Small video crews and film schools need to fly a camera close to actors, walls and furniture without the blades touching them. They buy from a catalogue, carry spares and do their own repairs. The product is a radio-flown, guarded quadcopter of the 80 mm class with analogue video, piloted through goggles. Battery, radio and goggles are sold separately. It flies indoors and in damp air outdoors, but not in rain.

The maker is a small machining, moulding and assembly shop. It can't work carbon laminate, and it moulds polycarbonate no thinner than 1 mm.

| Need | Target or limit |
|---|---|
| Volume | 3,000 a year |
| Cost to make | €120 at most |
| Class | 80 mm between diagonal rotor axes |
| Plan size, battery plug included | 130 × 120 mm at most |
| Height without battery | 50 mm at most |
| Dry mass | 70 g at most |
| Payload | 70 g: battery and a stripped action camera |
| Battery | 3 cells, 11.1 V, 450 mAh, 60 × 17 × 22 mm, XT30 plug |
| Hover | 40 W at most; 5 minutes at least |
| Full thrust | 2.5 times loaded weight at least |
| Landing, or level bump on the guard | 25 N |
| Hand on a USB plug | 20 N downward |
| Flight camera | 14 mm wide, M2 thread each side; set by hand from 0 to 30° up |
| Service port | micro USB type B, reachable when assembled; plugs up to 10.6 × 8.5 mm |
| Spare propellers | standard push-on type for 1.5 mm shafts |
| Flight controller mounting | standard 25.5 mm square, M2 |

---

**What the flight asks**

1. **Hover sets the rotor load.** I allow 62 g dry plus 70 g of payload, which is 1.3 N, or 0.32 N per rotor. A bump at 20 g gives (0.055 + 0.070) × 9.81 × 20 = 25 N on the lighter 55 g estimate, which agrees with the brief.

2. **The propellers are 40 mm across.** Ideal hover power is then 13.4 W for all four, so 40 W asks for one third overall efficiency. A 31 mm propeller needs 40/31 times as much, about 52 W at the same efficiency, and misses the limit. A 50 mm propeller with the same gap and wall makes a duct 54.6 mm across. Neighbouring axes are 56.6 mm apart, so only 2 mm would remain between ducts, where the USB plug needs 10.6 mm.

**Getting air past the structure**

3. **The motors hang upside down above their propellers.** Thrust then pushes each propeller against its motor, which suits a push-on hub. With the motor below, thrust would pull the propeller off, and the motor and its supports would stand in the fast wake.

4. **One flat plate carries the motors, battery and control board.** A polycarbonate frame would need about three times the thickness for equal bending stiffness and would weigh a third more. Carbon is ruled out by the shop. The plate is 2 mm 7075-T6. Its arms narrow to about 4 mm over the ducts, so 25 N on one motor gives 25 × 14.5 × 6 / (4 × 2²) = 136 MPa in plain bending. Slots and corners raise the local peak to an estimated 330 MPa. That is above the yield of 6061, about 275 MPa, and below the 500 MPa of 7075. Two pockets 1.2 mm deep underneath save about 1.2 g.

5. **The electronics lie under the plate.** They fill the empty space between the ducts. The control board and its capacitor reach 11.5 mm below the plate. Placed on top, they would lift the straps from 41 to over 52 mm and break the height limit. The board is turned 45° so that each edge faces a motor and the leads stay short.

**Taking a bump without touching a blade**

6. **The guard is one polycarbonate moulding.** Four separate ducts would mean 12,000 mouldings a year and extra joints. The bore leaves 1.2 mm around the blades, and the walls are 1.1 mm. Some details are still thinner than the 1 mm we can mould: the ring that centres the plate on each seat is only 0.55 mm thick at its root. They must be thickened or left out. A 1.3 mm bumper stands off each duct at three rounded corners, with a rib behind each. Every surface draws straight, so the tool needs two plates and no slides; the cost limit decides this. Each motor clamps a guard seat against the plate with four M1.6 screws.

7. **The blades are PA6.** They thin to 0.6 mm at the tip, which our polycarbonate can't fill. The hub bore is 1.42 ± 0.04 mm for the 1.5 mm shaft.

**Torque at 69,000 rpm**

8. **Each motor is a small outrunner driving directly.** At 8,000 rpm per volt it gives 1.19 mN m per ampere, so 6 A makes 7 mN m. That is the propeller's estimated demand at full throttle, for 1.2 N of thrust. Hover takes about 0.32/1.2 of that torque, or 1.9 mN m, against 3 mN m lasting. A gearbox would add mass and wear for torque that isn't needed.

9. **We buy wound stators, magnets, bearings, shims and clips, and machine the rest.** Winding would need equipment for no gain in function. The bases and bells are 6061, the flux rings free-cutting steel and the shafts hardened 420 stainless. Two 1.5 × 4 × 2 bearings sit 5.4 mm apart between centres. A picked shim leaves 0.1 mm of end play.

10. **Current fits the plug.** At the 40 W limit, hover draws 40/11.1 = 3.6 A. Four motors peak at 24 A, against 15 A lasting and 30 A peak for the XT30. Each speed controller carries 6 A at peak.

**Seeing, servicing and keeping cool**

11. **The camera pivots between two moulded cheeks.** A screw and rubber washer on each side hold its angle by friction. A toothed adjuster would hold more firmly but add parts and fixed steps.

12. **The USB socket has its own small board.** It reaches out between the right-hand ducts, which are 11.9 mm apart. At nominal sizes the largest plug clears the guard's bridge by 0.27 mm. The control board's corners hold its mounts and its edges face the motors, so a socket there would be hard to reach.

13. **The transmitter sits over a vent in the bottom plate.** It stays in low power until the motors are armed and air moves. The plate is phenolic laminate because boards lie on it.

**Making**

- Guard: polycarbonate, two-plate mould, 0.75° draft.
- Camera cage: polycarbonate, mould with a slide on each side for the pivot holes.
- Propellers: PA6, one mould for each hand.
- Top and bottom plates: routed from sheet, so neither needs a forming tool.
- Motor bases, bells and grommet sleeves: turned; bases and bells are then milled.
- Flux rings: turned from tube. Shafts: turned, hardened and ground.
- Battery pad: pressed rubber.
- Boards: etched and reflowed.
- Bought: camera, transmitter, receiver, aerial, straps, plug, grommets and fasteners.

**Assembly and service**

1. Build and balance the bells, then fit bearings, stator, bell, shim and clip to each base.
2. Solder the battery lead and the four signal leads to the control board. Bond the flush nuts into the top plate, then add pad, straps, camera cage and control board.
3. Screw the bottom plate to the guard. Fit transmitter, receiver and aerial.
4. Plug the USB lead into its board before fixing that board, because the rear duct then blocks the socket.
5. Lower the top plate onto the guard, then fit the motors one at a time from below, with their screws from above.
6. Solder the three leads of each motor to the board's edge. Plug in the camera, video and radio leads.
7. Screw the guard's nose to the cage, check motor directions, and press on the propellers with each shaft's tail backed. A fork removes them.

**Check against the brief**

| Target | Verdict |
|---|---|
| 3,000 a year | Process choices suit it; capacity to be tested |
| Cost | Not costed, which must be done before release; the slide-free guard mould, routed plates and bought stators serve it |
| 80 mm class | Met: 80.0 mm |
| Plan size | Met: 117 × 105 mm with plug; 109 × 105 mm without |
| Height | Met: 41 mm with straps closed |
| Dry mass | To be tested: estimates run from 55 to 62 g |
| Payload and battery | Missed for the action camera: it must share the battery's straps, so it could slip out above an actor. Before release it needs a cradle that grips it, with a base that the straps hold on the battery; the brief gives no size for the camera, so the buyer has to name the models first. Bed, straps and XT30 provided for the battery; flight with 70 g to be tested |
| Hover | To be tested: 80% of 5.0 Wh at 40 W gives 6 minutes |
| Thrust | To be tested: 4.8/1.3 gives 3.7 times weight |
| 25 N landing and bump | To be tested: the plate's local peak is the main concern, then the thin duct wall. How far the duct bends has still to be worked out, since 1.2 mm inwards reaches the blades |
| 20 N on USB plug | To be tested: 20 × 10.6 × 6 / (9.6 × 1.2²) = 92 MPa in the board at the nut's edge, but one M2 joint takes the tilt. A hand presses on the plug beyond the board's end, so board and joint have to be worked out again for that longer lever |
| Camera | Met for fit and clearance from 0 to 30°: the cheeks are 14 mm apart at the pivot, and the camera's plug stays 1.0 mm from the control board at 0°, where it comes nearest; friction hold to be tested |
| USB access | To be tested with the largest plug: it has 0.6 mm on each side but only 0.27 mm below, and a standard M2 nut under the board may be 0.25 mm thinner than its nominal 1.6 mm. That leaves 0.02 mm for all other tolerances, so the guard's bridge must be lowered first |
| Propeller fit | Fits 1.5 mm shafts; grip to be tested, estimated at 8.5 mN m at worst against 7 |
| Controller mounting | Met: 25.5 mm square, M2 |
| Damp air outdoors | Not shown: the model has no protective coating on the boards, the steel flux rings are only blackened, and the bearings and shaft clips are of plain steel that rusts; protection for all of these has to be chosen, then tried in damp air |

One weak spot is a missed need, and I can't accept it: no blade may touch a person. The ducts guard against side contact, but fingers can still reach the blades from above or below. Before release each duct needs closer struts above, with gaps too small for a finger but wide enough for the propeller fork, and below a grille that comes off for changing propellers, with taller feet to make room for it: 9 mm of height is free. Both have to be worked out. Gaps between the struts reach about 28 mm at the rim, and new struts must miss the motor leads and the camera cage's feet. The propeller's hub ends only 0.2 mm above the duct's lower edge, so the grille must hang below that edge, on a fastening that lasts through many propeller changes. These and the action camera's cradle will cost hover power and part of the 8 g left under the mass limit, so mass, hover and thrust are to be tested with all of them on. The model has none of these changes yet: its ducts are still open to fingers above and below, its feet are still the shorter ones, and it has no cradle for the action camera.

I accept some others. The aluminium plate is heavier than carbon would be. Camera tilt has no end stops, and there is no power switch, so pulling the battery plug isolates the craft.

design.py (build123d, millimetres) builds the pieces and their assembly, and ends with product, the parts list, where each made piece names the folder of its shop programs. Its other words: bodies: what moves as one, the first standing still; joins: how the copies of a body hold; joints: a tree, each at 0 in the pose drawn; holds_by: the pair that keeps a setting, or hand, or load; cables: drawn only; order: each copy with the way it comes from, and how far; show: about six seconds of the product at work; in_place: wound, tied or threaded where it sits; yearly: how many are made in a year; spec: the ratings, loads, sizes and flows of such a product; drives: what moves each axis; tools: tool points with their payload; balances: it walks, flies, swims or balances; tolerances: datums, sizes and fits that matter, by piece. Part 1 of 2:

FILE: design.py
"""Guarded 80 mm pusher quadcopter with analogue video. x forward, y left, z up."""
from functools import cache
from math import cos, hypot, radians, sin, sqrt, tan

from build123d import *


# Layout
ROTOR = 28.3  # each rotor axis from the middle, along x and along y
STACK_PITCH = 25.5  # the whoop standard's M2 square, turned 45 degrees
STACK = STACK_PITCH / sqrt(2)
STACK_AT = [(STACK, 0), (0, -STACK), (-STACK, 0), (0, STACK)]
M2, M2_CLEAR = 2, 2.2
DRAFT = 0.75
# name, side along x, side along y, way of turning (1: anticlockwise from above), angle of a blade
ROTORS = [("front left", 1, 1, 1, 29), ("front right", 1, -1, -1, -2), ("rear right", -1, -1, 1, -43), ("rear left", -1, 1, -1, -5)]

# Top plate
PLATE_T, PLATE_Z = 2, 21.4
PLATE_TOP = PLATE_Z + PLATE_T
PLATE_EDGE = [  # x, y, corner radius: the left half from nose to tail, through both arms
    (21.6, 5.2, 1.5), (19.4, 7.4, 1.5), (20.4, 10.2, 3), (19.2, 14.2, 3), (28.6, 24.6, 0), (23.6, 27, 0),
    (11.9, 11.4, 1.5), (3.8, 18, 2), (2.4, 22.2, 1.5), (-2.4, 22.2, 1.5), (-4.4, 19.6, 3), (-13.2, 14.6, 7), (-18, 18.8, 4),
    (-23.6, 27, 0), (-28.6, 24.6, 0), (-20.2, 15.4, 5), (-20.2, 5.6, 1.5), (-23.6, 4.2, 1.5)]
PAD_R, LOBE_R, LOBE_BLEND, PAD_HOLE = 4.6, 2.15, 2.5, 5
SLOT_W, SLOT_L, SLOT_X = 1.8, 11.4, (2.4, -17.4)
LONG_SLOT, LONG_SLOT_AT = (14, 3), (-7.8, 10.8)
NUT_AF, NUT_HEAD, NUT_CORNER, NUT_SHANK, NUT_L = 4.8, 0.6, 0.8, 4.35, 2.3  # flush nut F-M2-2
NUT_PLAY = 0.1  # for epoxy: the plate is too hard to flow into a clinch
EAR_AT = (16.8, 10.2)
POCKET_DEPTH, POCKET_CORNER = 1.2, 3.2  # two pockets underneath win back some of the weight that carbon would save
POCKETS = [(-13.8, 7.4, -0.4, 7.4), (5.2, 14, 13.8, 7)]  # x and half the width at the rear edge, and at the front edge

# Straps and battery pad
STRAP_W, STRAP_T, STRAP_Y, STRAP_BEND = 10.6, 1, 9.1, 0.9
STRAP_R, STRAP_Z, STRAP_LAP, STRAP_WRAP, STRAP_TAIL = 12, 28.4, 0.1, 163, 7
GRIP, GRIP_X, GRIP_CORNER = (14.6, 16, 1), -7.6, 1
LATTICE_PITCH, LATTICE_W, LATTICE_DEPTH, LATTICE_ANGLE = 2, 0.5, 0.3, 35

# Guard
GUARD_Z, DUCT_TOP, BAND_TOP = 2.6, 8, 9
DUCT_R, DUCT_WALL = 21.2, 1.1
BAND_FLAT, BAND_CORNER, BAND_WALL = 24.2, 11.3, 1.3
BAND_SPAN, LIP_SPAN = (-50, 148), (-13, 133)  # degrees about the rotor, from straight ahead
LIP_RAMP = 35
WEB_W, RIB_W, RIB_BOSS, RIB_TOP = 5.5, 1.2, 2, 7.2
SEAT_R, SEAT_T, SEAT_HOLE, SEAT_BLEND = 7.3, 1.2, 3.8, 1
SEAT_Z = PLATE_Z - SEAT_T
SEAT_WINDOW = 1.8
PILOT_H, PILOT_PLAY, PILOT_LEAD = 0.7, 0.05, 12  # on each seat a ring centres the plate, and three bosses centre and clock the motor
STRUT_W, STRUT_T, STRUT_SLOPE, STRUT_FOOT, KNEE_LEAN = 2.4, 1.15, 29, 1.4, 3.5
STRUT_ROOT = (5.5, 5.8, 21)  # outward, across, height
STRUT_PAIRS = [(0, 0), (120, 0), (240, 12)]  # direction, splay
BUTTON_D, BUTTON_H = 3.5, 1.3
FOOT_AT, FOOT_D = (43, 10), 4.4
FLOOR_T, FLOOR_SIDE, FLOOR_NOSE = 1.2, 23, 40
WINDOW, WINDOW_X = (10.5, 8), 27.2
TIE_SLOT, TIE_SLOT_AT = (5, 2), (36, 2.1)
FLOOR_HOLE, FLOOR_HOLE_AT = 7, 9.75
POST_D, POST_TOP, SPRUE_PAD = 4.6, 4.6, 3.6
PEG_D, PEG_AT = 2, (0, -12.7)  # keeps the USB board from turning, and leaves room for a socket on the nut
BRIDGE_END, BRIDGE_MID, BRIDGE_W, BRIDGE_Z, BRIDGE_T = (11, 41.8), 39.8, 2.2, 4.4, 1.2  # the largest micro USB plug, 10.6 x 8.5, passes over it

# Camera cage
CAGE_WALL, CAGE_EDGE, CAMERA_W = 1.15, 0.6, 14
PIVOT = (31.2, 22.4)
SPARE_HOLE, SPARE_X = 2, 34.5
CHEEK = [  # x, z, corner radius
    (14.5, PLATE_TOP, 0), (14.8, 27.4, 0.8), (32, 33.4, 1.5), (44.6, 23.8, 4), (45.5, DUCT_TOP, 0), (40.4, DUCT_TOP, 0),
    (40, 15.2, 4), (24, 24.4, 6), (20, PLATE_TOP, 0)]
BROW_X, BROW_CORNER, NOTCH_X, NOTCH_W = 33, 1.5, 19.2, 11
EAR_D, EAR_T, EAR_X = 4.8, 1.4, 17.1
FOOT_TOP, FOOT_SLOPE, FOOT_PILOT, FOOT_DEPTH = 15.8, 50, 1.7, 5.8  # pilot for a thread-forming M2
TILT, TILT_RANGE = 10, (0, 30)
FRICTION_D, FRICTION_T, FRICTION_SQUEEZED = 4, 0.6, 0.5  # rubber washer under each pivot screw
LENS_THREAD, CAMERA_PLUG, CAMERA_PLUG_AT = 6.2, (3.8, 9.6, 3), (-4.4, -1.4, -5.5)

# Motor F1103-II, 8000 rpm/V. Heights run from the mounting face toward the propeller.
BOLT_R, BOLT_ANGLE, BOLT_D, BOLT_CLEAR = 4.25, 15, 1.6, 1.8  # 4 x M1.6 on 8.5
BASE_T, BASE_LOBE, BASE_BLEND = 1.8, 3.3, 2  # as thick as its screws reach
BLEND_AT = (BASE_LOBE / 2 + BASE_BLEND) * sqrt(2)  # from the axis to the centre of each blend of the cross
TUBE_D, TUBE_BORE, TUBE_END, COLLAR_D = 5.2, 3.2, 7.4, 5.8
BEARING_D, BEARING_W, BEARING_RING, SHAFT_D = 4, 2, 2.2, 1.5  # 681X-ZZ
BALL_D, BALL_CIRCLE = 0.8, 2.7
LEAD_IN, BREAK = 0.3, 0.15  # length of a lead-in, and a broken edge
RELIEF_W, RELIEF_D = 0.5, 4.15  # undercut at each bearing's shoulder
STATOR_D, STATOR_H, STATOR_Z, SLOTS = 11, 3, 3.3, 9
YOKE_D, TOOTH_W, SHOE_T, SLOT_MOUTH = 6.2, 1, 0.4, 0.9
COIL, COIL_R = (1.8, 2.2, 4.9), 4.05  # radial, across, along the shaft
POLES, MAGNET_T, MAGNET_W, AIR_GAP, GLUE = 12, 0.65, 2.4, 0.2, 0.02
COMB_H, COMB_GAP, COMB_D = 0.8, 2.5, 12.6  # teeth on the bell space the magnets, and lead it into the flux ring
BELL_D, RING_Z, RING_H = 13.6, 2.4, 4.7
RING_BORE = STATOR_D + 2 * (AIR_GAP + MAGNET_T)
CAP_Z = STATOR_Z + STATOR_H
CAP_RIM, CAP_ROOF, CAP_T, CAP_BEVEL = 7.9, 8, 0.9, 1
CAP_HUB, CAP_HUB_TOP, STUB_D, STUB_END = 5, 9.8, 3, 12
SPOKES, SPOKE_W, VENT_R, VENT_CORNER = 5, 1.2, (2.9, 5.3), 0.8
SHAFT_TAIL, SHAFT_END = 1.8, 16.2
JOURNAL_D = SHAFT_D - 0.01  # slides into its bearings, whose bores may be 0.008 under size
SHAFT_SEAT, SHAFT_SEAT_END = 2, 11.8  # a step for the bell, since the smallest reamer is 2
SHOULDER_D, SHOULDER_FACE = 2.8, 2.1  # the bell is pressed home on this collar, whose other face bears on the inner ring only
PRESS, RING_PRESS, BEARING_PRESS = 0.02, 0.04, 0.01  # interferences
LOADED_RPM = 69000  # at full throttle on 11.1 V: 7 mN m, 6 A and 1.2 N of thrust; 88,800 unloaded
WASHER_D, WASHER_T, END_PLAY = 2.1, 0.4, 0.1  # the shim is picked in steps of 0.05 to give this play
CLIP_D, CLIP_T, CLIP_MOUTH, GROOVE_D = 3.25, 0.3, 1, 1.2  # DIN 6799
GROOVE_W = 0.5  # the narrowest blade; the standard has 0.34

# Propeller
PROP_D, BLADES, HUB_D, HUB_H = 40, 3, 8, 5.4
PROP_BORE, PROP_BORE_BAND = 1.42, 0.04  # as moulded, plus or minus, for the whoop standard's 1.5 shaft; it still grips when damp, warm and at full speed
HUB_POCKET, HUB_RIB = (1.8, 2.9), 1.1
PROP_Z = SEAT_Z - STUB_END - HUB_H
CAMBER, TRAILING_T = 0.04, 0.4
BLADE = [  # radius, trailing edge y and z, leading edge y and z, thickness; tip and trailing edge are as thin as the mould fills
    (3, -2, 0.9, 2, 4.6, 1.7), (5, -1.9, 1.2, 2.7, 4.8, 1.3), (7.5, -1.9, 1.5, 3.8, 4.9, 1.1), (11, -2.2, 1.9, 5.1, 4.9, 0.85),
    (14, -2.9, 2.2, 4.2, 4.7, 0.7), (17, -3.8, 2.5, 2.3, 4.4, 0.65), (20.3, -5.1, 2.8, 0, 4.1, 0.6)]
AEROFOIL = {0.015: 0.35, 0.06: 0.66, 0.15: 0.9, 0.3: 1, 0.5: 0.98, 0.7: 0.86, 0.85: 0.6, 1: 0}  # share of the chord from the nose: share of the thickness

# Electronics
BOARD, BOARD_T, BOARD_Z, BOARD_CORNER, BOARD_HOLE, BOARD_TURN = 34, 1.2, 17.4, 21.6, 4, -45
PHASE_EDGE, PHASE_PITCH, PHASE_HOLE = 15.6, 4, 0.8
BATTERY_PAD, BATTERY_HOLE = (-7.6, -14.7), 1.7  # plus; minus is its mirror image about the board's diagonal
CAP_PAD, CAP_HOLE = (-3.8, -15.6), 0.8
CAMERA_PADS, VIDEO_PADS, RECEIVER_PADS, USB_PADS, WIRE_PAD_PITCH = (9, 16), (15.7, 6.1), (4.6, 15.7), (-6.4, -8.2), 1.2
CAMERA_HOLE = 0.5  # the lead that bends with the tilt is soldered through the board
SOCKET, SOCKET_PITCH, SOCKET_REACH = (6, 4.25, 2.9), 1, 2.6  # JST SH, four ways
GROMMET_D, GROMMET_LOW, NUT_H = 5, 1.6, 1.6
NECK_D, NECK_CHAMFER, FLANGE_D, FLANGE_T = 3, 0.15, 4.2, 0.6  # sleeve in each grommet; its flange stays 0.6 from the lamps
NUT_Z, FLANGE_Z = PLATE_TOP - NUT_L, BOARD_Z - GROMMET_LOW - FLANGE_T
TRAY_T, TRAY_REACH, TRAY_CLEAR, TRAY_DISH, TRAY_CORNER = 1.5, 22.8, 22.7, 0.8, 1
TRAY_TOP = POST_TOP + TRAY_T
VENT, VENT_CORNER_R = (13, 21), 3  # lets the air from the floor's holes past the transmitter
USB_BOARD, USB_REACH, USB_CORNER = (9.6, 20, 1.2), 12.6, 0.8
USB_Z = TRAY_TOP + NUT_H  # between two nuts
USB_TOP = USB_Z + USB_BOARD[2]
USB_SHELL, USB_OVERHANG = (7.5, 5, 2.45), 0.6  # micro USB type B receptacle
USB_LEAD_SOCKET = (1.2, -8.6)  # on the underside
VTX, VTX_X, VTX_CAN, VTX_JACK, VTX_SOCKET_Y = (19, 17, 1.3), 5.5, (9.5, 13, 1.8), (-7.5, -5.5), -5
RECEIVER, RECEIVER_AT, RECEIVER_SOCKET_X = (10, 10, 1.2), (-10, 2), 1.8
CAPACITOR_D, CAPACITOR_L, CAPACITOR_AT, LEAD_D = 6.3, 11, (-11, 13), 0.5
SADDLE, SADDLE_X = 4, -2.6  # square of foam tape between capacitor and board
XT30, XT30_PITCH, XT30_AT, XT30_DROOP = (11.2, 10.2, 5.2), 5, (-51.2, -4, 9), 3
WIRE_D, SLEEVE_D, SLEEVE_L = 2.3, 3, 13  # 18 AWG
THIN_WIRE_D = 0.8  # 28 AWG
COAX_D, WHIP_D, WHIP_L, WHIP_BEND = 1.1, 1.4, 12.9, 15  # the whip is a quarter wave at 5.8 GHz
BALUN_D, BALUN_L, BALUN_END = 2.8, 11.5, -38.5  # the dipole's other half, a sleeve over the lead
AERIAL_Z = GUARD_Z + FLOOR_T + BALUN_D / 2
TIE_W, TIE_T, TIE_HEAD = 1.8, 0.8, (3.2, 2.4, 3)

EAR_HOLES = [(EAR_AT[0], side * EAR_AT[1]) for side in (1, -1)]
STRAP_SLOTS = [(x, side * STRAP_Y) for x in SLOT_X for side in (1, -1)]
LONG_SLOTS = [(LONG_SLOT_AT[0], side * LONG_SLOT_AT[1]) for side in (1, -1)]
FROM_BELOW = (Align.CENTER, Align.CENTER, Align.MIN)
FROM_ABOVE = (Align.CENTER, Align.CENTER, Align.MAX)
BEHIND_MOUTH = (Align.CENTER, Align.MAX, Align.MIN)
VTX_SOCKET = Pos(VTX[0] / 2, VTX_SOCKET_Y, VTX[2]) * Rot(0, 0, -90)  # the mouth of each socket, on its module
RECEIVER_SOCKET = Pos(RECEIVER_SOCKET_X, RECEIVER[1] / 2, RECEIVER[2])


def polar(r, angle):
    return r * cos(radians(angle)), r * sin(radians(angle))


def lean(height, angle=DRAFT):
    return height * tan(radians(angle))


def four(x, y):
    return [(x, y), (x, -y), (-x, -y), (-x, y)]


def rounded(corners):
    """A face through corners (x, y, radius)."""
    with BuildSketch() as outline:
        with BuildLine():
            Polyline(*[c[:2] for c in corners], close=True)
        make_face()
        for x, y, radius in corners:
            if radius:
                fillet(outline.vertices().sort_by_distance((x, y, 0))[0], radius)
    face = outline.face()
    return face if face.normal_at().Z > 0 else -face


def turned(*profile):
    """A solid of revolution about z through points (radius, z)."""
    with BuildPart() as body:
        with BuildSketch(Plane.XZ):
            Polygon(*profile, align=None)
        revolve(axis=Axis.Z)
    return body.part


def sector(radius, start, end):
    """A fan about the origin between two angles."""
    with BuildSketch() as fan:
        Polygon((0, 0), *[polar(radius, start + (end - start) * k / 6) for k in range(7)], align=None)
    return fan.sketch


def bolt_holes():
    """The motor screws of all four pads: the pads mirror each other."""
    return [p for k in range(4) for dx, dy in [polar(BOLT_R, BOLT_ANGLE + 90 * k)] for p in four(ROTOR + dx, ROTOR + dy)]


# ---------------------------------------------------------------- plates, straps

@cache
def plate_outline():
    with BuildSketch() as pad:
        Circle(PAD_R)
        with PolarLocations(BOLT_R, 4, BOLT_ANGLE):
            Circle(LOBE_R)
    with BuildSketch() as outline:
        add(rounded(PLATE_EDGE + [(x, -y, r) for x, y, r in reversed(PLATE_EDGE)]))
        for _, sx, sy, _, _ in ROTORS:
            add(Pos(sx * ROTOR, sy * ROTOR) * Rot(0, 0, (sx * sy - 1) * BOLT_ANGLE) * pad.sketch)
        kinks = [v for v in outline.vertices() if is_kink(outline.face(), v)]
        fillet(kinks, LOBE_BLEND)
    return outline.sketch


def is_kink(face, vertex):
    """True where two edges of a face meet at an angle."""
    point = Vector(vertex)
    a, b = [e.tangent_at(t) for e in face.edges() for t in (0, 1) if (e.position_at(t) - point).length < 1e-4]
    return abs(a.dot(b)) < 0.999


def nut_hexagon(play=0):
    with BuildSketch() as hexagon:
        RegularPolygon((NUT_AF + play) / 2, 6, major_radius=False, rotation=30)
        fillet(hexagon.vertices(), NUT_CORNER)
    return hexagon.sketch


@cache
def plate_slots():
    with BuildSketch() as slots:
        with Locations(*STRAP_SLOTS):
            SlotOverall(SLOT_L, SLOT_W, rotation=90)
        with Locations(*LONG_SLOTS):
            SlotOverall(*LONG_SLOT)
    return slots.sketch


@cache
def plate_pockets():
    with BuildSketch() as pockets:
        for x0, y0, x1, y1 in POCKETS:
            add(rounded([(x, y, POCKET_CORNER) for x, y in ((x0, -y0), (x1, -y1), (x1, y1), (x0, y0))]))
    return pockets.sketch


def make_top_plate():
    with BuildPart() as plate:
        extrude(plate_outline(), PLATE_T, dir=(0, 0, 1))
        extrude(plate_slots(), PLATE_T, mode=Mode.SUBTRACT)
        extrude(plate_pockets(), POCKET_DEPTH, dir=(0, 0, 1), mode=Mode.SUBTRACT)
        with BuildSketch():
            with Locations(*four(ROTOR, ROTOR)):
                Circle(PAD_HOLE / 2)
            with Locations(*bolt_holes()):
                Circle(BOLT_CLEAR / 2)
            with Locations(*STACK_AT):
                Circle((NUT_SHANK + NUT_PLAY) / 2)
            with Locations(*EAR_HOLES):
                Circle(M2_CLEAR / 2)
        extrude(amount=PLATE_T, mode=Mode.SUBTRACT)
        with BuildSketch(Plane.XY.offset(PLATE_T)):
            with Locations(*STACK_AT):
                add(nut_hexagon(NUT_PLAY))
        extrude(amount=-NUT_HEAD, mode=Mode.SUBTRACT)
    return plate.part


@cache
def tray_outline():
    with BuildSketch() as outline:
        Rectangle(2 * TRAY_REACH, 2 * TRAY_REACH)
        with Locations(*four(ROTOR, ROTOR)):
            Circle(TRAY_CLEAR, mode=Mode.SUBTRACT)
        with PolarLocations(TRAY_REACH - TRAY_DISH + TRAY_CLEAR / 2, 4):
            Circle(TRAY_CLEAR / 2, mode=Mode.SUBTRACT)
        fillet(outline.vertices(), TRAY_CORNER)
    return outline.sketch


def tray_vent():
    with BuildSketch() as vent:
        with Locations((VTX_X, 0)):
            RectangleRounded(*VENT, VENT_CORNER_R)
    return vent.sketch


def make_bottom_plate():
    with BuildPart() as tray:
        extrude(tray_outline(), TRAY_T)
        extrude(tray_vent(), TRAY_T, mode=Mode.SUBTRACT)
        with Locations(*STACK_AT, PEG_AT):
            Hole(M2_CLEAR / 2)
    return tray.part


def make_grommet_sleeve():
    """Runs through a grommet and seats on the flush nut: the screw clamps metal, and the rubber is squeezed by a set amount."""
    with BuildPart() as sleeve:
        Cylinder(FLANGE_D / 2, FLANGE_T, align=FROM_BELOW)
        Cylinder(NECK_D / 2, NUT_Z - FLANGE_Z, align=FROM_BELOW)
        chamfer(sleeve.edges().sort_by(Axis.Z)[-1], NECK_CHAMFER)
        Hole(M2_CLEAR / 2)
    return sleeve.part


def make_battery_pad():
    length, width, thickness = GRIP
    with BuildPart() as pad:
        with BuildSketch():
            RectangleRounded(length, width, GRIP_CORNER)
        extrude(amount=thickness)
        with BuildSketch(Plane.XY.offset(thickness)):
            for angle in (LATTICE_ANGLE, -LATTICE_ANGLE):
                with Locations(Rot(0, 0, angle)), GridLocations(0, LATTICE_PITCH, 1, 11):
                    Rectangle(2 * length, LATTICE_W)
            RectangleRounded(length - 2 * GRIP_CORNER, width - 2 * GRIP_CORNER, LATTICE_W, mode=Mode.INTERSECT)
        extrude(amount=-LATTICE_DEPTH, mode=Mode.SUBTRACT)
    return pad.part


def make_strap():
    """Hook-and-loop strap: under the plate, up through both slots, and lapped over itself on top."""
    front, rear = SLOT_X
    middle, under = (front + rear) / 2, PLATE_Z - STRAP_T / 2
    outer = lambda angle: Vector(middle, STRAP_Z) + Vector(*polar(STRAP_R, angle))
    inner = lambda angle: Vector(middle, STRAP_Z) + Vector(*polar(STRAP_R - STRAP_T - STRAP_LAP, angle))
    with BuildPart() as strap:
        with BuildSketch(Plane.XZ):
            with BuildLine():
                ThreePointArc(inner(0), inner(90), inner(180))
                FilletPolyline(inner(180), (inner(180).X, STRAP_Z - 2), (rear, PLATE_TOP + 0.6), (rear, under), (front, under), (front, PLATE_TOP + 0.6),
                               (outer(0).X, STRAP_Z - 1.6), outer(0), radius=STRAP_BEND)
                crown = ThreePointArc(outer(0), outer(90), outer(STRAP_WRAP))
                PolarLine(crown @ 1, STRAP_TAIL, direction=crown % 1)
                offset(amount=STRAP_T / 2)
            make_face()
        extrude(amount=STRAP_W / 2, both=True)
    return strap.part


# ---------------------------------------------------------------- guard

def tent(radius, drop):
    """A leaning drum above the duct, under a roof of three slopes: the struts lie between two of these."""
    out, _, height = STRUT_ROOT
    with BuildPart() as drum:
        with Locations((0, 0, DUCT_TOP)):
            Cone(radius, radius - lean(PLATE_Z - DUCT_TOP, KNEE_LEAN), PLATE_Z - DUCT_TOP, align=FROM_BELOW)
        for direction, _ in STRUT_PAIRS:
            normal = Vector(*polar(sin(radians(STRUT_SLOPE)), direction), cos(radians(STRUT_SLOPE)))
            split(bisect_by=Plane(Vector(*polar(out, direction), height) - normal * drop, z_dir=normal), keep=Keep.BOTTOM)
    return drum.part


def struts():
    """Six flat struts about one rotor axis, each with a knee and a flared foot."""
    out, across, height = STRUT_ROOT
    half, flare = STRUT_W / 2, STRUT_FOOT
    with BuildSketch() as section:
        with BuildLine():
            side = Polyline((0, PLATE_TOP), (half - lean(PLATE_TOP - DUCT_TOP), PLATE_TOP), (half, DUCT_TOP + flare))
            foot = RadiusArc(side @ 1, (half + flare, DUCT_TOP), -1.3 * flare)
            Polyline(foot @ 1, (half + flare, GUARD_Z), (0, GUARD_Z))
            mirror(about=Plane.YZ)
        make_face()
    roots = [Rot(0, 0, direction) * Pos(out, way * across) * Rot(0, 0, way * splay) for direction, splay in STRUT_PAIRS for way in (1, -1)]
    with BuildSketch() as blends:  # where each pair leaves the seat
        Circle(SEAT_R)
        with Locations(*roots):
            Rectangle(out, STRUT_W - 2 * lean(PLATE_TOP - DUCT_TOP))
        crotches = [blends.vertices().sort_by_distance(polar(SEAT_R, direction + way * 30) + (0,))[0] for direction, _ in STRUT_PAIRS for way in (1, -1)]
        fillet(crotches, SEAT_BLEND)
        Circle(SEAT_R - SEAT_T, mode=Mode.SUBTRACT)
        with Locations(*crotches):
            Circle(1.5 * SEAT_BLEND, mode=Mode.INTERSECT)
    with BuildPart() as strips:
        for root in roots:
            extrude(root * Plane.YZ.offset(-out / 2).location * section.sketch, DUCT_R + flare, dir=Plane(root).x_dir)
        extrude(Pos(0, 0, DUCT_TOP) * blends.sketch, PLATE_TOP - DUCT_TOP)
    with BuildPart() as basket:
        add(tent(DUCT_R + DUCT_WALL, 0))
        add(tent(DUCT_R, STRUT_T), mode=Mode.SUBTRACT)
        add(strips.part, mode=Mode.INTERSECT)
    return basket.part


def bumper():
    """Three rounded corners of a hexagon round the duct, with a raised lip over their middle."""
    with BuildSketch() as hexagon:
        RegularPolygon(BAND_FLAT, 6, major_radius=False)
        fillet(hexagon.vertices(), BAND_CORNER)
    with BuildPart() as band:
        with BuildSketch(Plane.XY.offset(GUARD_Z)):
            add(hexagon.sketch)
            offset(hexagon.sketch, -BAND_WALL, mode=Mode.SUBTRACT)
            add(sector(2 * BAND_FLAT, *BAND_SPAN), mode=Mode.INTERSECT)
        extrude(amount=BAND_TOP - GUARD_Z, taper=DRAFT)
        with BuildPart(mode=Mode.INTERSECT):  # the lip runs out in a ramp at each end
            Cylinder(2 * BAND_FLAT, DUCT_TOP, align=FROM_BELOW)
            extrude(Pos(0, 0, DUCT_TOP) * sector(1.5 * BAND_FLAT, *LIP_SPAN), 2 * (BAND_TOP - DUCT_TOP), dir=(0, 0, 1), taper=90 - LIP_RAMP)
    return band.part


def boss(diameter, top):
    """A boss of the guard, drafted both ways from the parting."""
    r = diameter / 2
    return turned((r - lean(GUARD_Z - BUTTON_H), BUTTON_H), (r, GUARD_Z), (r - lean(top - GUARD_Z), top), (0, top), (0, BUTTON_H))


@cache
def duct():
    """The front left duct with bumper, struts and motor seat, about its rotor axis."""
    spread = lean(DUCT_TOP - GUARD_Z)
    corner = (BAND_FLAT - BAND_CORNER) / cos(radians(30)) + BAND_CORNER
    inner = DUCT_R + DUCT_WALL / 2
    with BuildPart() as ring:
        add(turned((DUCT_R, DUCT_TOP), (DUCT_R + spread, GUARD_Z), (DUCT_R + DUCT_WALL + spread, GUARD_Z), (DUCT_R + DUCT_WALL, DUCT_TOP)))
        add(bumper())
        with BuildSketch(Plane.XY.offset(GUARD_Z)):  # webs where the bumper's flats touch the duct
            with PolarLocations(0, 4, -30, 240):
                with Locations((DUCT_R + DUCT_WALL, 0)):
                    Rectangle(2 * (BAND_FLAT - BAND_WALL / 2 - DUCT_R - DUCT_WALL), WEB_W)
            Circle(inner, mode=Mode.SUBTRACT)
            add(sector(2 * BAND_FLAT, BAND_SPAN[0], BAND_SPAN[1] - 0.5), mode=Mode.INTERSECT)
        extrude(amount=DUCT_TOP - GUARD_Z, taper=DRAFT)
        with BuildSketch(Plane.XY.offset(GUARD_Z)):  # a rib with an ejector boss in each corner
            with PolarLocations((inner + corner - BAND_WALL / 2) / 2, 3, 0, 180):
                Rectangle(corner - BAND_WALL / 2 - inner, RIB_W)
                Circle(RIB_BOSS / 2)
        extrude(amount=RIB_TOP - GUARD_Z, taper=DRAFT)
        add(struts())
        with BuildSketch(Plane.XY.offset(SEAT_Z)):
            Circle(SEAT_R)
        extrude(amount=SEAT_T)
        with BuildSketch(Plane.XY.offset(PLATE_Z)):  # pilot in the plate's hole
            Circle(PAD_HOLE / 2 - PILOT_PLAY)
        extrude(amount=PILOT_H, taper=PILOT_LEAD)
        with BuildSketch(Plane.XY.offset(SEAT_Z)):  # pilots in the blends of the motor's cross; its leads leave by the fourth
            with PolarLocations(BLEND_AT, 3, BOLT_ANGLE - 45, 270):
                Circle(BASE_BLEND - PILOT_PLAY)
        extrude(amount=PILOT_H, dir=(0, 0, -1), taper=PILOT_LEAD)
        with BuildSketch(Plane.XY.offset(PLATE_Z)):
            Circle(SEAT_HOLE / 2)
            with PolarLocations(BOLT_R, 4, BOLT_ANGLE):
                Circle(BOLT_CLEAR / 2)
            with PolarLocations(BLEND_AT, 4, BOLT_ANGLE + 45):
                Circle(SEAT_WINDOW / 2)
        extrude(amount=2 * SEAT_T, both=True, mode=Mode.SUBTRACT)
    return ring.part


def all_corners(front_left):
    """A shape about the front left rotor axis, placed there and mirrored to the other three."""
    first = Pos(ROTOR, ROTOR) * front_left
    second = first.mirror(Plane.XZ)
    return [first, second, second.mirror(Plane.YZ), first.mirror(Plane.YZ)]


@cache
def bridge_outline():
    x, y = BRIDGE_END
    with BuildSketch() as bridges:
        for side in (1, -1):
            with BuildLine(mode=Mode.PRIVATE):
                bow = ThreePointArc((-x, side * y), (0, side * BRIDGE_MID), (x, side * y))
            SlotArc(bow, BRIDGE_W)
        with Locations(*four(ROTOR, ROTOR)):
            Circle(DUCT_R + DUCT_WALL / 2, mode=Mode.SUBTRACT)
    return bridges.sketch


def floor_outline():
    x, y = FOOT_AT
    nose = [(x + FOOT_D / 4, y, 0), (x + FOOT_D / 4, y - FOOT_D / 2 - 0.5, 2), (FLOOR_NOSE, y / 2 - 1, 4)]
    quarter = nose[::-1] + [(ROTOR, ROTOR, 0), (y, FLOOR_SIDE + 4, 0), (y / 2 - 1, FLOOR_SIDE, 3)]
    half = quarter + [(-a, b, r) for a, b, r in reversed(quarter)]
    with BuildSketch() as floor:
        add(rounded(half + [(a, -b, r) for a, b, r in reversed(half)]))
        with Locations(*four(ROTOR, ROTOR)):
            Circle(DUCT_R + DUCT_WALL / 2, mode=Mode.SUBTRACT)
        with Locations((WINDOW_X, 0), (-WINDOW_X, 0)):
            RectangleRounded(*WINDOW, 1, mode=Mode.SUBTRACT)
        with Locations(*four(*TIE_SLOT_AT)):
            RectangleRounded(*TIE_SLOT, 0.6, mode=Mode.SUBTRACT)
        with PolarLocations(FLOOR_HOLE_AT, 4, 45):
            Circle(FLOOR_HOLE / 2, mode=Mode.SUBTRACT)
    return floor.sketch


@cache
def make_guard():
    with BuildPart() as guard:
        extrude(Pos(0, 0, GUARD_Z) * floor_outline(), FLOOR_T, dir=(0, 0, 1))
        add(all_corners(duct()))
        extrude(Pos(0, 0, BRIDGE_Z) * bridge_outline(), BRIDGE_T, dir=(0, 0, 1))
        add(boss(SPRUE_PAD, GUARD_Z + FLOOR_T))
        with Locations((*PEG_AT, GUARD_Z)):
            Cone(PEG_D / 2 + lean(USB_TOP - GUARD_Z), PEG_D / 2, USB_TOP - GUARD_Z, align=FROM_BELOW)
        for places, diameter, top in ((four(*FOOT_AT), FOOT_D, DUCT_TOP), (STACK_AT, POST_D, POST_TOP)):
            with Locations(*places):
                add(boss(diameter, top))
                with Locations((0, 0, BUTTON_H)):
                    Cone(M2_CLEAR / 2, M2_CLEAR / 2 + lean(top - BUTTON_H), top - BUTTON_H, align=FROM_BELOW, mode=Mode.SUBTRACT)
    return guard.part


# ---------------------------------------------------------------- camera cage

def between_cheeks(extra):
    """The room between two drafted planes: the camera's width at the pivot, and extra on each side."""
    half = CAMERA_W / 2 + extra
    low, high = half + lean(PIVOT[1]), half - lean(PIVOT[1])
    with BuildPart() as room:
        with BuildSketch(Plane.YZ):
            Polygon((-low, 0), (low, 0), (high, 2 * PIVOT[1]), (-high, 2 * PIVOT[1]), align=None)
        extrude(amount=2 * FOOT_AT[0])
    return room.part


@cache
def cage_room():
    """What lies under the roof, between the cheeks."""
    (x0, z0, _), (x1, z1, _), (x2, z2, _) = CHEEK[1:4]
    rise, fall = (z1 - z0) / (x1 - x0), (z1 - z2) / (x2 - x1)
    roof = z1 - CAGE_WALL * sqrt(1 + rise ** 2)
    with BuildPart() as room:
        with BuildSketch(Plane.XZ):
            Polygon((0, 0), (2 * x2, 0), (2 * x2, roof - fall * (x2 - x1)), (x2, roof - fall * (x2 - x1)), (x1, roof), (0, roof - rise * x1), align=None)
        extrude(amount=CAMERA_W, both=True)
        add(between_cheeks(0), mode=Mode.INTERSECT)
    return room.part


@cache
def make_camera_cage():
    with BuildPart() as foot:
        with Locations((*FOOT_AT, DUCT_TOP)):
            Cone(FOOT_D / 2, FOOT_D / 2 - lean(PIVOT[1] - DUCT_TOP), PIVOT[1] - DUCT_TOP, align=FROM_BELOW)
        split(bisect_by=Plane((*FOOT_AT, FOOT_TOP), z_dir=(0.7, sin(radians(FOOT_SLOPE)), cos(radians(FOOT_SLOPE)))), keep=Keep.BOTTOM)
    with BuildPart() as cage:
        extrude(Plane.XZ * rounded(CHEEK), CAMERA_W, both=True)
        add(between_cheeks(CAGE_WALL), mode=Mode.INTERSECT)
        crest = [edge for face in cage.faces() if 0.02 < face.normal_at().Z for edge in face.edges()]
        fillet([edge for edge in crest if abs(edge.center().Y) > CAMERA_W / 2], CAGE_EDGE)
        add([foot.part, foot.part.mirror(Plane.XZ)])
        with BuildSketch(Plane.XY.offset(PLATE_TOP)):
            with Locations((EAR_X, 0)):
                SlotCenterToCenter(2 * EAR_AT[1], EAR_D, rotation=90)
        extrude(amount=EAR_T)
        add(cage_room(), mode=Mode.SUBTRACT)
        with BuildPart(mode=Mode.SUBTRACT):  # the open front
            with BuildSketch():
                with Locations((BROW_X + CAMERA_W, 0)):
                    RectangleRounded(2 * CAMERA_W, CAMERA_W, BROW_CORNER)
            extrude(amount=2 * PIVOT[1])
            add(between_cheeks(0), mode=Mode.INTERSECT)
        with BuildSketch(Plane.XY.offset(PLATE_TOP)):
            RectangleRounded(2 * NOTCH_X, NOTCH_W, 1)
        extrude(amount=CAMERA_W, mode=Mode.SUBTRACT)
        with Locations(*[(*at, PLATE_TOP) for at in EAR_HOLES]):
            Cylinder(M2_CLEAR / 2, EAR_T, align=FROM_BELOW, mode=Mode.SUBTRACT)
        with Locations(*[(FOOT_AT[0], side * FOOT_AT[1], DUCT_TOP) for side in (1, -1)]):
            Cylinder(FOOT_PILOT / 2, FOOT_DEPTH, align=FROM_BELOW, mode=Mode.SUBTRACT)
        extrude(cheek_holes(), CAMERA_W, both=True, mode=Mode.SUBTRACT)
    return cage.part


def cheek_holes():
    with BuildSketch(Plane.XZ) as holes:
        with Locations(PIVOT):
            Circle(M2_CLEAR / 2)
        with Locations((SPARE_X, PIVOT[1])):
            Circle(SPARE_HOLE / 2)
    return holes.sketch


# ---------------------------------------------------------------- motor

@cache
def base_outline():
    with BuildSketch() as cross:
        for angle in (0, 90):
            SlotCenterToCenter(2 * BOLT_R, BASE_LOBE, rotation=angle)
        fillet(cross.vertices().group_by(lambda v: round(Vector(v).length, 3))[0], BASE_BLEND)
    return cross.sketch


def bearing_seat(flare):
    """The room for a bearing, from its mouth at z = 0: a lead-in, the press fit, and an undercut at the shoulder."""
    r, land = (BEARING_D - BEARING_PRESS) / 2, BEARING_W - RELIEF_W
    return turned((0, 0), (r + flare, 0), (r, LEAD_IN), (r, land), (RELIEF_D / 2, land), (RELIEF_D / 2, BEARING_W), (0, BEARING_W))


def make_motor_base():
    with BuildPart() as base:
        extrude(base_outline(), BASE_T)
        Cylinder(COLLAR_D / 2, STATOR_Z, align=FROM_BELOW)
        Cylinder(TUBE_D / 2, TUBE_END, align=FROM_BELOW)
        chamfer(base.edges().sort_by(Axis.Z)[-1], BREAK)
        Hole(TUBE_BORE / 2)
        add([bearing_seat(LEAD_IN), Pos(0, 0, TUBE_END) * Rot(180, 0, 0) * bearing_seat(BREAK)], mode=Mode.SUBTRACT)
        with PolarLocations(BOLT_R, 4):
            Hole(BOLT_D / 2)
    return base.part


def make_stator_core():
    with BuildPart() as core:
        with BuildSketch():
            Circle(STATOR_D / 2)
            Circle(STATOR_D / 2 - SHOE_T, mode=Mode.SUBTRACT)
            with PolarLocations(STATOR_D / 2, SLOTS, 180 / SLOTS):
                Rectangle(4 * SHOE_T, SLOT_MOUTH, mode=Mode.SUBTRACT)
            with PolarLocations(COIL_R, SLOTS):
                Rectangle(STATOR_D - SHOE_T - 2 * COIL_R, TOOTH_W)
            Circle(YOKE_D / 2)
            Circle(TUBE_D / 2 + GLUE, mode=Mode.SUBTRACT)
        extrude(amount=STATOR_H)
    return core.part


def make_stator_winding():
    """Nine coils, and the ring of wire that links them on the side of the base."""
    radial, across, along = COIL
    with BuildPart() as coil:
        with BuildSketch(Plane.YZ.offset(COIL_R - radial / 2)):
            with Locations((0, STATOR_H / 2)):
                RectangleRounded(across, along, across / 2 - 0.1)
        extrude(amount=radial)
        fillet(coil.edges().group_by(Axis.X)[-1], 0.45)
        with Locations((COIL_R, 0, 0)):
            Box(2 * radial, TOOTH_W, STATOR_H, align=FROM_BELOW, mode=Mode.SUBTRACT)
    with BuildPart() as winding:
        with PolarLocations(0, SLOTS):
            add(coil.part)
        with Locations((0, 0, -(along - STATOR_H) / 4)):
            Torus(COIL_R - radial / 4, 0.3)
    return winding.part


def make_magnet():
    with BuildPart() as magnet:
        with BuildSketch():
            Circle(RING_BORE / 2 - GLUE)
            Circle(STATOR_D / 2 + AIR_GAP, mode=Mode.SUBTRACT)
            Rectangle(RING_BORE, MAGNET_W, align=(Align.MIN, Align.CENTER), mode=Mode.INTERSECT)
        extrude(amount=STATOR_H)
    return magnet.part


def make_flux_ring():
    with BuildPart() as ring:
        Cylinder(BELL_D / 2, RING_H, align=FROM_BELOW)
        Hole(RING_BORE / 2)
    return ring.part


@cache
def cap_vents():
    with BuildSketch() as vents:
        Circle(VENT_R[1])
        Circle(VENT_R[0], mode=Mode.SUBTRACT)
        with PolarLocations(VENT_R[1], SPOKES):
            Rectangle(2 * VENT_R[1], SPOKE_W, mode=Mode.SUBTRACT)
        fillet(vents.vertices(), VENT_CORNER)
    return vents.sketch


def make_bell_cap():
    spigot, inside, shoulder = (RING_BORE + RING_PRESS) / 2, STATOR_D / 2 + AIR_GAP, RING_Z + RING_H
    with BuildPart() as cap:
        add(turned((0, CAP_ROOF), (inside - CAP_BEVEL / 2, CAP_ROOF), (inside, CAP_ROOF - CAP_BEVEL / 2), (inside, CAP_Z - COMB_H), (COMB_D / 2, CAP_Z - COMB_H), (COMB_D / 2, CAP_Z),
                   (spigot, CAP_Z + LEAD_IN), (spigot, shoulder), (BELL_D / 2, shoulder), (BELL_D / 2, CAP_RIM), (BELL_D / 2 - CAP_BEVEL, CAP_ROOF + CAP_T),
                   (CAP_HUB / 2, CAP_ROOF + CAP_T), (STUB_D / 2, CAP_HUB_TOP), (STUB_D / 2, STUB_END), (0, STUB_END)))
        Hole(SHAFT_SEAT / 2)
        chamfer(cap.edges().filter_by(GeomType.CIRCLE).filter_by(lambda e: e.radius < STUB_D / 2 - 0.1).sort_by(Axis.Z)[0], BREAK)
        with Locations((0, 0, CAP_Z)), PolarLocations(inside, POLES):  # a slot for each magnet
            Box(BELL_D - STATOR_D, COMB_GAP, COMB_H, align=FROM_ABOVE, mode=Mode.SUBTRACT)
        extrude(Pos(0, 0, CAP_Z) * cap_vents(), STUB_END, dir=(0, 0, 1), mode=Mode.SUBTRACT)
    return cap.part


GROOVE_Z = -WASHER_T - END_PLAY - CLIP_T


def shaft_profile():
    """Radius and height, from the clip's end: journal, collar, the bell's seat, the propeller's seat."""
    r, journal, seat, back = SHAFT_D / 2, JOURNAL_D / 2, (SHAFT_SEAT + PRESS) / 2, (SHOULDER_D - SHOULDER_FACE) / 2
    return [(r - LEAD_IN, -SHAFT_TAIL), (journal, LEAD_IN - SHAFT_TAIL), (journal, TUBE_END), (SHOULDER_FACE / 2, TUBE_END), (SHOULDER_D / 2, TUBE_END + back), (SHOULDER_D / 2, CAP_ROOF),
            (seat, CAP_ROOF), (seat, SHAFT_SEAT_END - LEAD_IN), (r, SHAFT_SEAT_END), (r, SHAFT_END - LEAD_IN), (r - LEAD_IN, SHAFT_END)]


def make_motor_shaft():
    with BuildPart() as shaft:
        add(turned((0, -SHAFT_TAIL), *shaft_profile(), (0, SHAFT_END)))
        add(Pos(0, 0, GROOVE_Z) * tube(2 * SHAFT_D, GROOVE_D, GROOVE_W), mode=Mode.SUBTRACT)
    return shaft.part


def tube(outer, bore, length):
    with BuildPart() as ring:
        Cylinder(outer / 2, length, align=FROM_BELOW)
        Hole(bore / 2)
    return ring.part


def make_bearing_outer_ring():
    with BuildPart() as ring:
        add(tube(BEARING_D, TUBE_BORE, BEARING_W))
        with Locations((0, 0, 0.1)):  # shields
            add(tube(TUBE_BORE, BEARING_RING + 0.1, BEARING_W - 0.2))
        with Locations((0, 0, BEARING_W / 2)):  # the row of balls
            Torus(BALL_CIRCLE / 2, BALL_D / 2)
    return ring.part


def make_bearing_inner_ring():
    with BuildPart() as ring:
        add(tube(BEARING_RING, SHAFT_D, BEARING_W))
        with Locations((0, 0, BEARING_W / 2)):
            Torus(BALL_CIRCLE / 2, BALL_D / 2 + 0.01, mode=Mode.SUBTRACT)
    return ring.part


def make_shaft_washer():
    return tube(WASHER_D, SHAFT_D + 0.05, WASHER_T)


def make_shaft_clip():
    with BuildPart() as clip:
        with BuildSketch():
            Circle(CLIP_D / 2)
            Circle(GROOVE_D / 2, mode=Mode.SUBTRACT)
            Rectangle(CLIP_D, CLIP_MOUTH, align=(Align.MIN, Align.CENTER), mode=Mode.SUBTRACT)
        extrude(amount=CLIP_T)
    return clip.part


# ---------------------------------------------------------------- propellers

def camber_line(row, share):
    """A point (y, z) on the middle line of a blade section, at a share of the chord behind the leading edge."""
    _, y0, z0, y1, z1, _ = row
    return Vector(y1 + (y0 - y1) * share, z1 + (z0 - z1) * share + 4 * CAMBER * (y1 - y0) * share * (1 - share))


def aerofoil(row):
    """Points from the trailing edge, round the nose, and back. The thickness is laid off along the mould's pull."""
    _, y0, z0, y1, z1, thickness = row
    upright = thickness * hypot(y1 - y0, z1 - z0) / (y1 - y0)
    half = lambda s: Vector(0, AEROFOIL[s] * upright + (1 - AEROFOIL[s]) * s * TRAILING_T) / 2
    return [*(camber_line(row, s) + half(s) for s in reversed(AEROFOIL)), camber_line(row, 0), *(camber_line(row, s) - half(s) for s in AEROFOIL)]


def blade():
    along = [-sqrt(s) for s in reversed(AEROFOIL)] + [0] + [sqrt(s) for s in AEROFOIL]
    with BuildPart() as wing:
        for row in BLADE:
            with BuildSketch(Plane.YZ.offset(row[0])):
                with BuildLine():
                    add(Edge.make_spline(aerofoil(row), parameters=along))
                    Line(aerofoil(row)[-1], aerofoil(row)[0])
                make_face()
        loft()
        Cylinder(PROP_D / 2, 4 * HUB_H, rotation=(0, 0, 180), mode=Mode.INTERSECT)
    return wing.part


@cache
def make_propeller_ccw():
    with BuildPart() as propeller:
        Cone(HUB_D / 2, HUB_D / 2 - lean(HUB_H), HUB_H, rotation=(0, 0, 60), align=FROM_BELOW)
        with PolarLocations(0, BLADES):
            add(blade())
        with BuildSketch(Plane.XY.offset(HUB_H)) as pockets:
            Circle(HUB_POCKET[1])
            Circle(HUB_POCKET[0], mode=Mode.SUBTRACT)
            with PolarLocations(HUB_POCKET[1], BLADES):
                Rectangle(2 * HUB_POCKET[1], HUB_RIB, mode=Mode.SUBTRACT)
            fillet(pockets.vertices(), 0.4)
        extrude(amount=-HUB_H, taper=DRAFT, mode=Mode.SUBTRACT)
        with Locations((0, 0, HUB_H)):
            CounterSinkHole(PROP_BORE / 2, PROP_BORE / 2 + LEAD_IN, counter_sink_angle=90)
    return propeller.part


def make_propeller_cw():
    with BuildPart() as propeller:
        add(make_propeller_ccw())
        mirror(about=Plane.XZ, mode=Mode.REPLACE)
    return propeller.part


# ---------------------------------------------------------------- boards

def phase_pads(sx, sy):
    """The three motor pads on the board's edge that faces a rotor, in the board's coordinates, from the side corner on."""
    along = [(2 - k) * PHASE_PITCH for k in range(3)]
    return [(sx * PHASE_EDGE, sy * t) if sx != sy else (-sy * t, sx * PHASE_EDGE) for t in along]


def board_outline():
    half, cut = BOARD / 2, BOARD_CORNER * sqrt(2) - BOARD / 2
    return [(half, -cut), (half, cut), (cut, half), (-cut, half), (-half, cut), (-half, -cut), (-cut, -half), (cut, -half)]


def make_control_board():
    with BuildPart() as board:
        with BuildSketch():
            Polygon(*board_outline(), align=None)
            with GridLocations(STACK_PITCH, STACK_PITCH, 2, 2):
                Circle(BOARD_HOLE / 2, mode=Mode.SUBTRACT)
            with Locations(*[p for _, sx, sy, _, _ in ROTORS for p in phase_pads(sx, sy)]):
                Circle(PHASE_HOLE / 2, mode=Mode.SUBTRACT)
            with Locations(CAMERA_PADS), GridLocations(WIRE_PAD_PITCH, 0, 3, 1):
                Circle(CAMERA_HOLE / 2, mode=Mode.SUBTRACT)
            for at, hole in ((BATTERY_PAD, BATTERY_HOLE), (CAP_PAD, CAP_HOLE)):
                with Locations(at, at[::-1]):
                    Circle(hole / 2, mode=Mode.SUBTRACT)
        extrude(amount=BOARD_T)
    return board.part


def on_board(u, v, z=0.0):
    """A point of the control board in the craft's coordinates."""
    return tuple(Vector(u, v, BOARD_Z + z).rotate(Axis.Z, BOARD_TURN))

def make_usb_board():
    width, length, thickness = USB_BOARD
    with BuildPart() as board:
        with BuildSketch():
            with Locations((0, length / 2 - USB_REACH)):
                RectangleRounded(width, length, USB_CORNER)
            with Locations((0, 0), (0, STACK + PEG_AT[1])):
                Circle(M2_CLEAR / 2, mode=Mode.SUBTRACT)
        extrude(amount=thickness)
    return board.part


# ---------------------------------------------------------------- bought parts

def make_usb_socket():
    """The mouth is at y = 0 and faces -y."""
    width, depth, height = USB_SHELL
    with BuildSketch() as mouth:
        add(rounded([(-width / 2, height, 0.5), (-width / 2, 0.9, 0.4), (0.9 - width / 2, 0, 0.4), (width / 2 - 0.9, 0, 0.4), (width / 2, 0.9, 0.4), (width / 2, height, 0.5)]))
    with BuildPart() as socket:
        extrude(Plane.XZ * mouth.sketch, depth, dir=(0, 1, 0))
        extrude(Plane.XZ * offset(mouth.sketch, -0.28, mode=Mode.PRIVATE), 3.6, dir=(0, 1, 0), mode=Mode.SUBTRACT)
        with Locations((0, 2.3, 1.55)):  # tongue
            Box(5, 2.8, 0.6)
        with Locations((-2.3, 1.5, height), (2.3, 1.5, height)):  # latch windows
            Box(0.8, 1, 0.7, mode=Mode.SUBTRACT)
    return socket.part


def make_grommet():
    """As fitted, squeezed from 6 to 5.3."""
    high = NUT_Z - BOARD_Z
    with BuildPart() as grommet:
        add(turned((NECK_D / 2, -GROMMET_LOW), (GROMMET_D / 2, -GROMMET_LOW), (GROMMET_D / 2, 0), (BOARD_HOLE / 2, 0), (BOARD_HOLE / 2, BOARD_T),
                   (GROMMET_D / 2, BOARD_T), (GROMMET_D / 2, high), (NECK_D / 2, high)))
        fillet([e for e in grommet.edges().filter_by(GeomType.CIRCLE) if e.radius > BOARD_HOLE / 2 + 0.1], 0.35)
    return grommet.part


def make_video_transmitter():
    with BuildPart() as transmitter:
        with BuildSketch():
            RectangleRounded(*VTX[:2], 2)
        extrude(amount=VTX[2])
        with Locations((0, 0, VTX[2])):
            Box(*VTX_CAN, align=FROM_BELOW)
        with Locations(VTX_SOCKET):
            Box(*SOCKET, align=BEHIND_MOUTH)
        with Locations((*VTX_JACK, VTX[2])):  # U.FL jack
            Cylinder(1, 1.2, align=FROM_BELOW)
    return transmitter.part


def make_aerial():
    """U.FL plug, coaxial lead and sleeve dipole. The sleeve lies on the rear web, and the whip stands out behind it."""
    x, y, top = VTX_X + VTX_JACK[0], VTX_JACK[1], TRAY_TOP + VTX[2]
    high, low, start = top + 1.4, TRAY_TOP + 0.7, BALUN_END + BALUN_L
    with BuildPart() as aerial:
        with BuildLine() as lead:
            FilletPolyline((x, y, high), (x - 4, y, high), (x - 9, y, low), (1.5 - STACK, y, low), (-TRAY_REACH, -1.5, low), (start + 1.2, 0, AERIAL_Z), (start - 1, 0, AERIAL_Z), radius=3 * COAX_D)
        with BuildSketch(Plane(lead.line @ 0, z_dir=(-1, 0, 0))):
            Circle(COAX_D / 2)
        sweep(path=lead.line)
        with Locations((x, y, top + 0.2)):
            Cylinder(1.4, 2, align=FROM_BELOW)
            Cylinder(1, 1, align=FROM_BELOW, mode=Mode.SUBTRACT)
        with Locations(Pos(BALUN_END, 0, AERIAL_Z) * Rot(0, 90, 0)):
            Cylinder(BALUN_D / 2, BALUN_L, align=FROM_BELOW)
        with Locations(Pos(BALUN_END + 0.3, 0, AERIAL_Z) * Rot(0, 0, WHIP_BEND) * Rot(0, -90, 0)):
            Cylinder(WHIP_D / 2, WHIP_L + 0.3, align=FROM_BELOW)
    return aerial.part


def make_aerial_tie():
    """Round the aerial's sleeve and the bar between the two slots of the web; its tail is cut off."""
    r = BALUN_D / 2
    with BuildSketch() as held:
        with Locations((0, AERIAL_Z)):
            Circle(r)
            Rectangle(BALUN_D, AERIAL_Z - GUARD_Z, align=(Align.CENTER, Align.MAX))
    with BuildPart() as tie:
        with BuildSketch(Plane.YZ):
            offset(held.sketch, TIE_T)
            add(held.sketch, mode=Mode.SUBTRACT)
        extrude(amount=TIE_W / 2, both=True)
        with Locations((0, r, GUARD_Z + FLOOR_T)):
            Box(*TIE_HEAD, align=(Align.CENTER, Align.MIN, Align.MIN))
    return tie.part


def make_receiver():
    with BuildPart() as receiver:
        Box(*RECEIVER, align=FROM_BELOW)
        with Locations((1.8, -2.2, RECEIVER[2])):
            Box(4, 4, 0.8, align=FROM_BELOW)
        with Locations((-3.6, 0, RECEIVER[2])):  # ceramic aerial
            Box(2, 6, 1.2, align=FROM_BELOW)
        with Locations(RECEIVER_SOCKET):
            Box(*SOCKET, align=BEHIND_MOUTH)
    return receiver.part


def make_capacitor():
    x, z = CAPACITOR_AT
    pad_x, pad_y, top = on_board(*CAP_PAD, BOARD_T + 0.3)
    with BuildPart() as capacitor:
        with BuildSketch(Plane.YZ.offset(x)):
            with Locations((0, z)):
                Circle(CAPACITOR_D / 2)
        extrude(amount=CAPACITOR_L)
        fillet(capacitor.edges().filter_by(GeomType.CIRCLE), 0.5)
        for side in (1, -1):
            with BuildLine() as lead:
                FilletPolyline((x + 1, side * 1.25, z), (x - 1.2, side * 1.25, z), (pad_x, -side * pad_y, z), (pad_x, -side * pad_y, top), radius=0.8)
            with BuildSketch(Plane(lead.line @ 0, z_dir=(-1, 0, 0))):
                Circle(LEAD_D / 2)
            sweep(path=lead.line)
    return capacitor.part


def make_capacitor_pad():
    with BuildPart() as pad:
        with Locations((SADDLE_X, 0, BOARD_Z)):
            Box(SADDLE, SADDLE, CAPACITOR_D / 2, align=FROM_ABOVE)
        with Locations((SADDLE_X, 0, CAPACITOR_AT[1])):
            Cylinder(CAPACITOR_D / 2, SADDLE, rotation=(0, 90, 0), mode=Mode.SUBTRACT)
    return pad.part


def xt30_outline(inset):
    _, width, height = XT30
    w, h = width / 2 - inset, height / 2 - inset
    return Plane.YZ * rounded([(-w, -h, 0.4), (w - 1.2, -h, 1), (w, 1.2 - h, 1), (w, h - 1.2, 1), (w - 1.2, h, 1), (-w, h, 0.4)])


def make_xt30_housing():
    """XT30U-M: the lead's end is at x = 0 and the mouth faces -x."""
    with BuildPart() as housing:
        extrude(xt30_outline(0), XT30[0], dir=(-1, 0, 0))
        with BuildPart(mode=Mode.SUBTRACT):  # finger grip
            extrude(Pos(-1, 0, 0) * xt30_outline(-1), 2.6, dir=(-1, 0, 0))
            extrude(Pos(-1, 0, 0) * xt30_outline(0.3), 2.6, dir=(-1, 0, 0), mode=Mode.SUBTRACT)
        extrude(Pos(-XT30[0], 0, 0) * xt30_outline(0.6), 6.5, dir=(1, 0, 0), mode=Mode.SUBTRACT)
        extrude(xt30_outline(0.7), 0.8, dir=(-1, 0, 0), mode=Mode.SUBTRACT)
        with BuildSketch(Plane.YZ):
            with GridLocations(XT30_PITCH, 0, 2, 1):
                Circle(1)
        extrude(amount=-XT30[0], mode=Mode.SUBTRACT)
    return housing.part


def make_xt30_pin():
    return turned((0, 1 - XT30[0]), (0.6, 1 - XT30[0]), (1, 1.5 - XT30[0]), (1, -0.8), (WIRE_D / 2, -0.8), (WIRE_D / 2, 2.5), (0, 2.5))


def make_sleeve():
    return tube(SLEEVE_D, WIRE_D, SLEEVE_L)


def make_camera_board():
    """The camera's parts lie about its pivot, looking along x."""
    with BuildPart() as board:
        with BuildSketch(Plane.YZ.offset(-3.6)):
            RectangleRounded(CAMERA_W - 0.6, CAMERA_W, 0.8)
        extrude(amount=-0.8)
        with Locations((-3.6, 0, 6.1)), GridLocations(0, 2.4, 1, 5):
            Box(1.4, 1.5, 0.9)
        with Locations((-4.4, 0, 1.5)):
            Box(1.5, 7, 7)
    return board.part


def make_lens_holder():
    with BuildPart() as holder:
        with BuildSketch(Plane.YZ.offset(-3.6)):
            RectangleRounded(11, 10.4, 1)
        extrude(amount=2)
        with BuildSketch(Plane.YZ.offset(-3.6)):
            Circle(4.6)
        extrude(amount=6.4)
        with BuildSketch(Plane.XZ):
            with Locations((-0.8, 0)):
                RectangleRounded(5.6, 4, 1.5)
        extrude(amount=CAMERA_W / 2, both=True)
        with BuildSketch(Plane.YZ.offset(-1)):
            Circle(LENS_THREAD / 2)
        extrude(amount=4, mode=Mode.SUBTRACT)
        with BuildSketch(Plane.XZ):
            Circle(M2 / 2)
        extrude(amount=CAMERA_W / 2, both=True, mode=Mode.SUBTRACT)
    return holder.part


def make_lens_barrel():
    with BuildPart() as barrel:
        add(turned((0, -1), (LENS_THREAD / 2, -1), (LENS_THREAD / 2, 2.8), (4.3, 2.8), (4.3, 4.2), (3.7, 4.2), (3.7, 6.4), (5, 7), (5, 10.2), (4.3, 10.2), (4.3, 9.6), (0, 9.6)))
        with Locations((0, 0, 3.5)), PolarLocations(4.3, 24):  # knurled lock ring
            Box(0.4, 0.4, 1.4, mode=Mode.SUBTRACT)
        with Locations((0, 0, 8.6)), PolarLocations(5.9, 8, 22.5):  # fluted front ring
            Cylinder(1.2, 4, mode=Mode.SUBTRACT)
    return barrel.part


def make_lens_glass():
    with BuildPart() as glass:
        with BuildSketch(Plane.XZ):
            with BuildLine():
                Polyline((0, 10.5), (0, 9.6), (4.3, 9.6), (4.3, 9.9))
                TangentArc((0, 10.5), (4.3, 9.9), tangent=(1, 0))
            make_face()
        revolve(axis=Axis.Z)
    return glass.part


def make_lens_cap():
    return turned((5, 7.6), (6, 7.6), (6, 8.2), (5.5, 8.2), (5.5, 10.9), (5.2, 11.2), (0, 11.2), (0, 10.7), (5, 10.7))


def make_camera_plug():
    with BuildPart() as plug:
        with Locations(CAMERA_PLUG_AT):
            Box(*CAMERA_PLUG, align=(Align.MAX, Align.CENTER, Align.CENTER))
            Box(CAMERA_PLUG[0] + 0.4, 8, 2.2, align=(Align.MAX, Align.CENTER, Align.CENTER))
    return plug.part


def cap_screw(d, length, head, key):
    """ISO 4762, with a knurled head."""
    with BuildPart() as screw:
        Cylinder(head / 2, d, align=FROM_BELOW)
        fillet(screw.edges().group_by(Axis.Z)[-1], d / 5)
        with Locations((0, 0, d / 10)), PolarLocations(head / 2, 18, 10):
            Box(d / 10, d / 10, 0.65 * d, rotation=(0, 0, 45), align=FROM_BELOW, mode=Mode.SUBTRACT)
        Cylinder(d / 2, length, align=FROM_ABOVE)
        with BuildSketch(Plane.XY.offset(d)):
            RegularPolygon(key / 2, 6, major_radius=False)
        extrude(amount=-0.55 * d, mode=Mode.SUBTRACT)
    return screw.part


def button_screw(length):
    """M2 button head of the ISO 7380 pattern, with a 1.3 hexagon socket."""
    with BuildPart() as screw:
        with BuildSketch(Plane.XZ):
            with BuildLine():
                Polyline((1, BUTTON_H), (0, BUTTON_H), (0, -length), (M2 / 2, -length), (M2 / 2, 0), (BUTTON_D / 2, 0), (BUTTON_D / 2, 0.25))
                RadiusArc((1, BUTTON_H), (BUTTON_D / 2, 0.25), 1.8)
            make_face()
        revolve(axis=Axis.Z)
        with BuildSketch(Plane.XY.offset(BUTTON_H)):
            RegularPolygon(0.65, 6, major_radius=False)
        extrude(amount=-0.8, mode=Mode.SUBTRACT)
    return screw.part


def make_nut():
    """ISO 4032 M2"""
    with BuildPart() as nut:
        with BuildSketch():
            RegularPolygon(2, 6, major_radius=False)
            Circle(M2 / 2, mode=Mode.SUBTRACT)
        extrude(amount=NUT_H)
    return nut.part


def make_pivot_washer():
    return tube(FRICTION_D, M2, FRICTION_T)


def make_flush_nut():
    with BuildPart() as nut:
        extrude(nut_hexagon(), -NUT_HEAD)
        Cylinder(NUT_SHANK / 2, NUT_L, align=FROM_ABOVE)
        CounterSinkHole(M2 / 2, M2 / 2 + 0.2, counter_sink_angle=90)
    return nut.part


# ---------------------------------------------------------------- places

FLIP = Rot(180, 0, 0)
ALONG_X = Rot(0, 90, 0)
MOTORS = [Pos(sx * ROTOR, sy * ROTOR, SEAT_Z) * Rot(0, 0, sx * sy * BOLT_ANGLE) * FLIP for _, sx, sy, _, _ in ROTORS]
BEARINGS = [motor * Pos(0, 0, z) for motor in MOTORS for z in (0, TUBE_END - BEARING_W)]
PROPS = {way: [Pos(sx * ROTOR, sy * ROTOR, PROP_Z) * Rot(0, 0, angle) for _, sx, sy, w, angle in ROTORS if w == way] for way in (1, -1)}
CAMERA = Pos(PIVOT[0], 0, PIVOT[1]) * Rot(0, -TILT, 0)
PLUG = Pos(*XT30_AT) * Rot(0, -XT30_DROOP, 0)
POLE = [PLUG * Pos(0, side * XT30_PITCH / 2, 0) * ALONG_X for side in (-1, 1)]  # plus, minus
USB, TRANSMITTER, RADIO = Pos(0, -STACK, USB_Z), Pos(VTX_X, 0, TRAY_TOP), Pos(*RECEIVER_AT, TRAY_TOP)
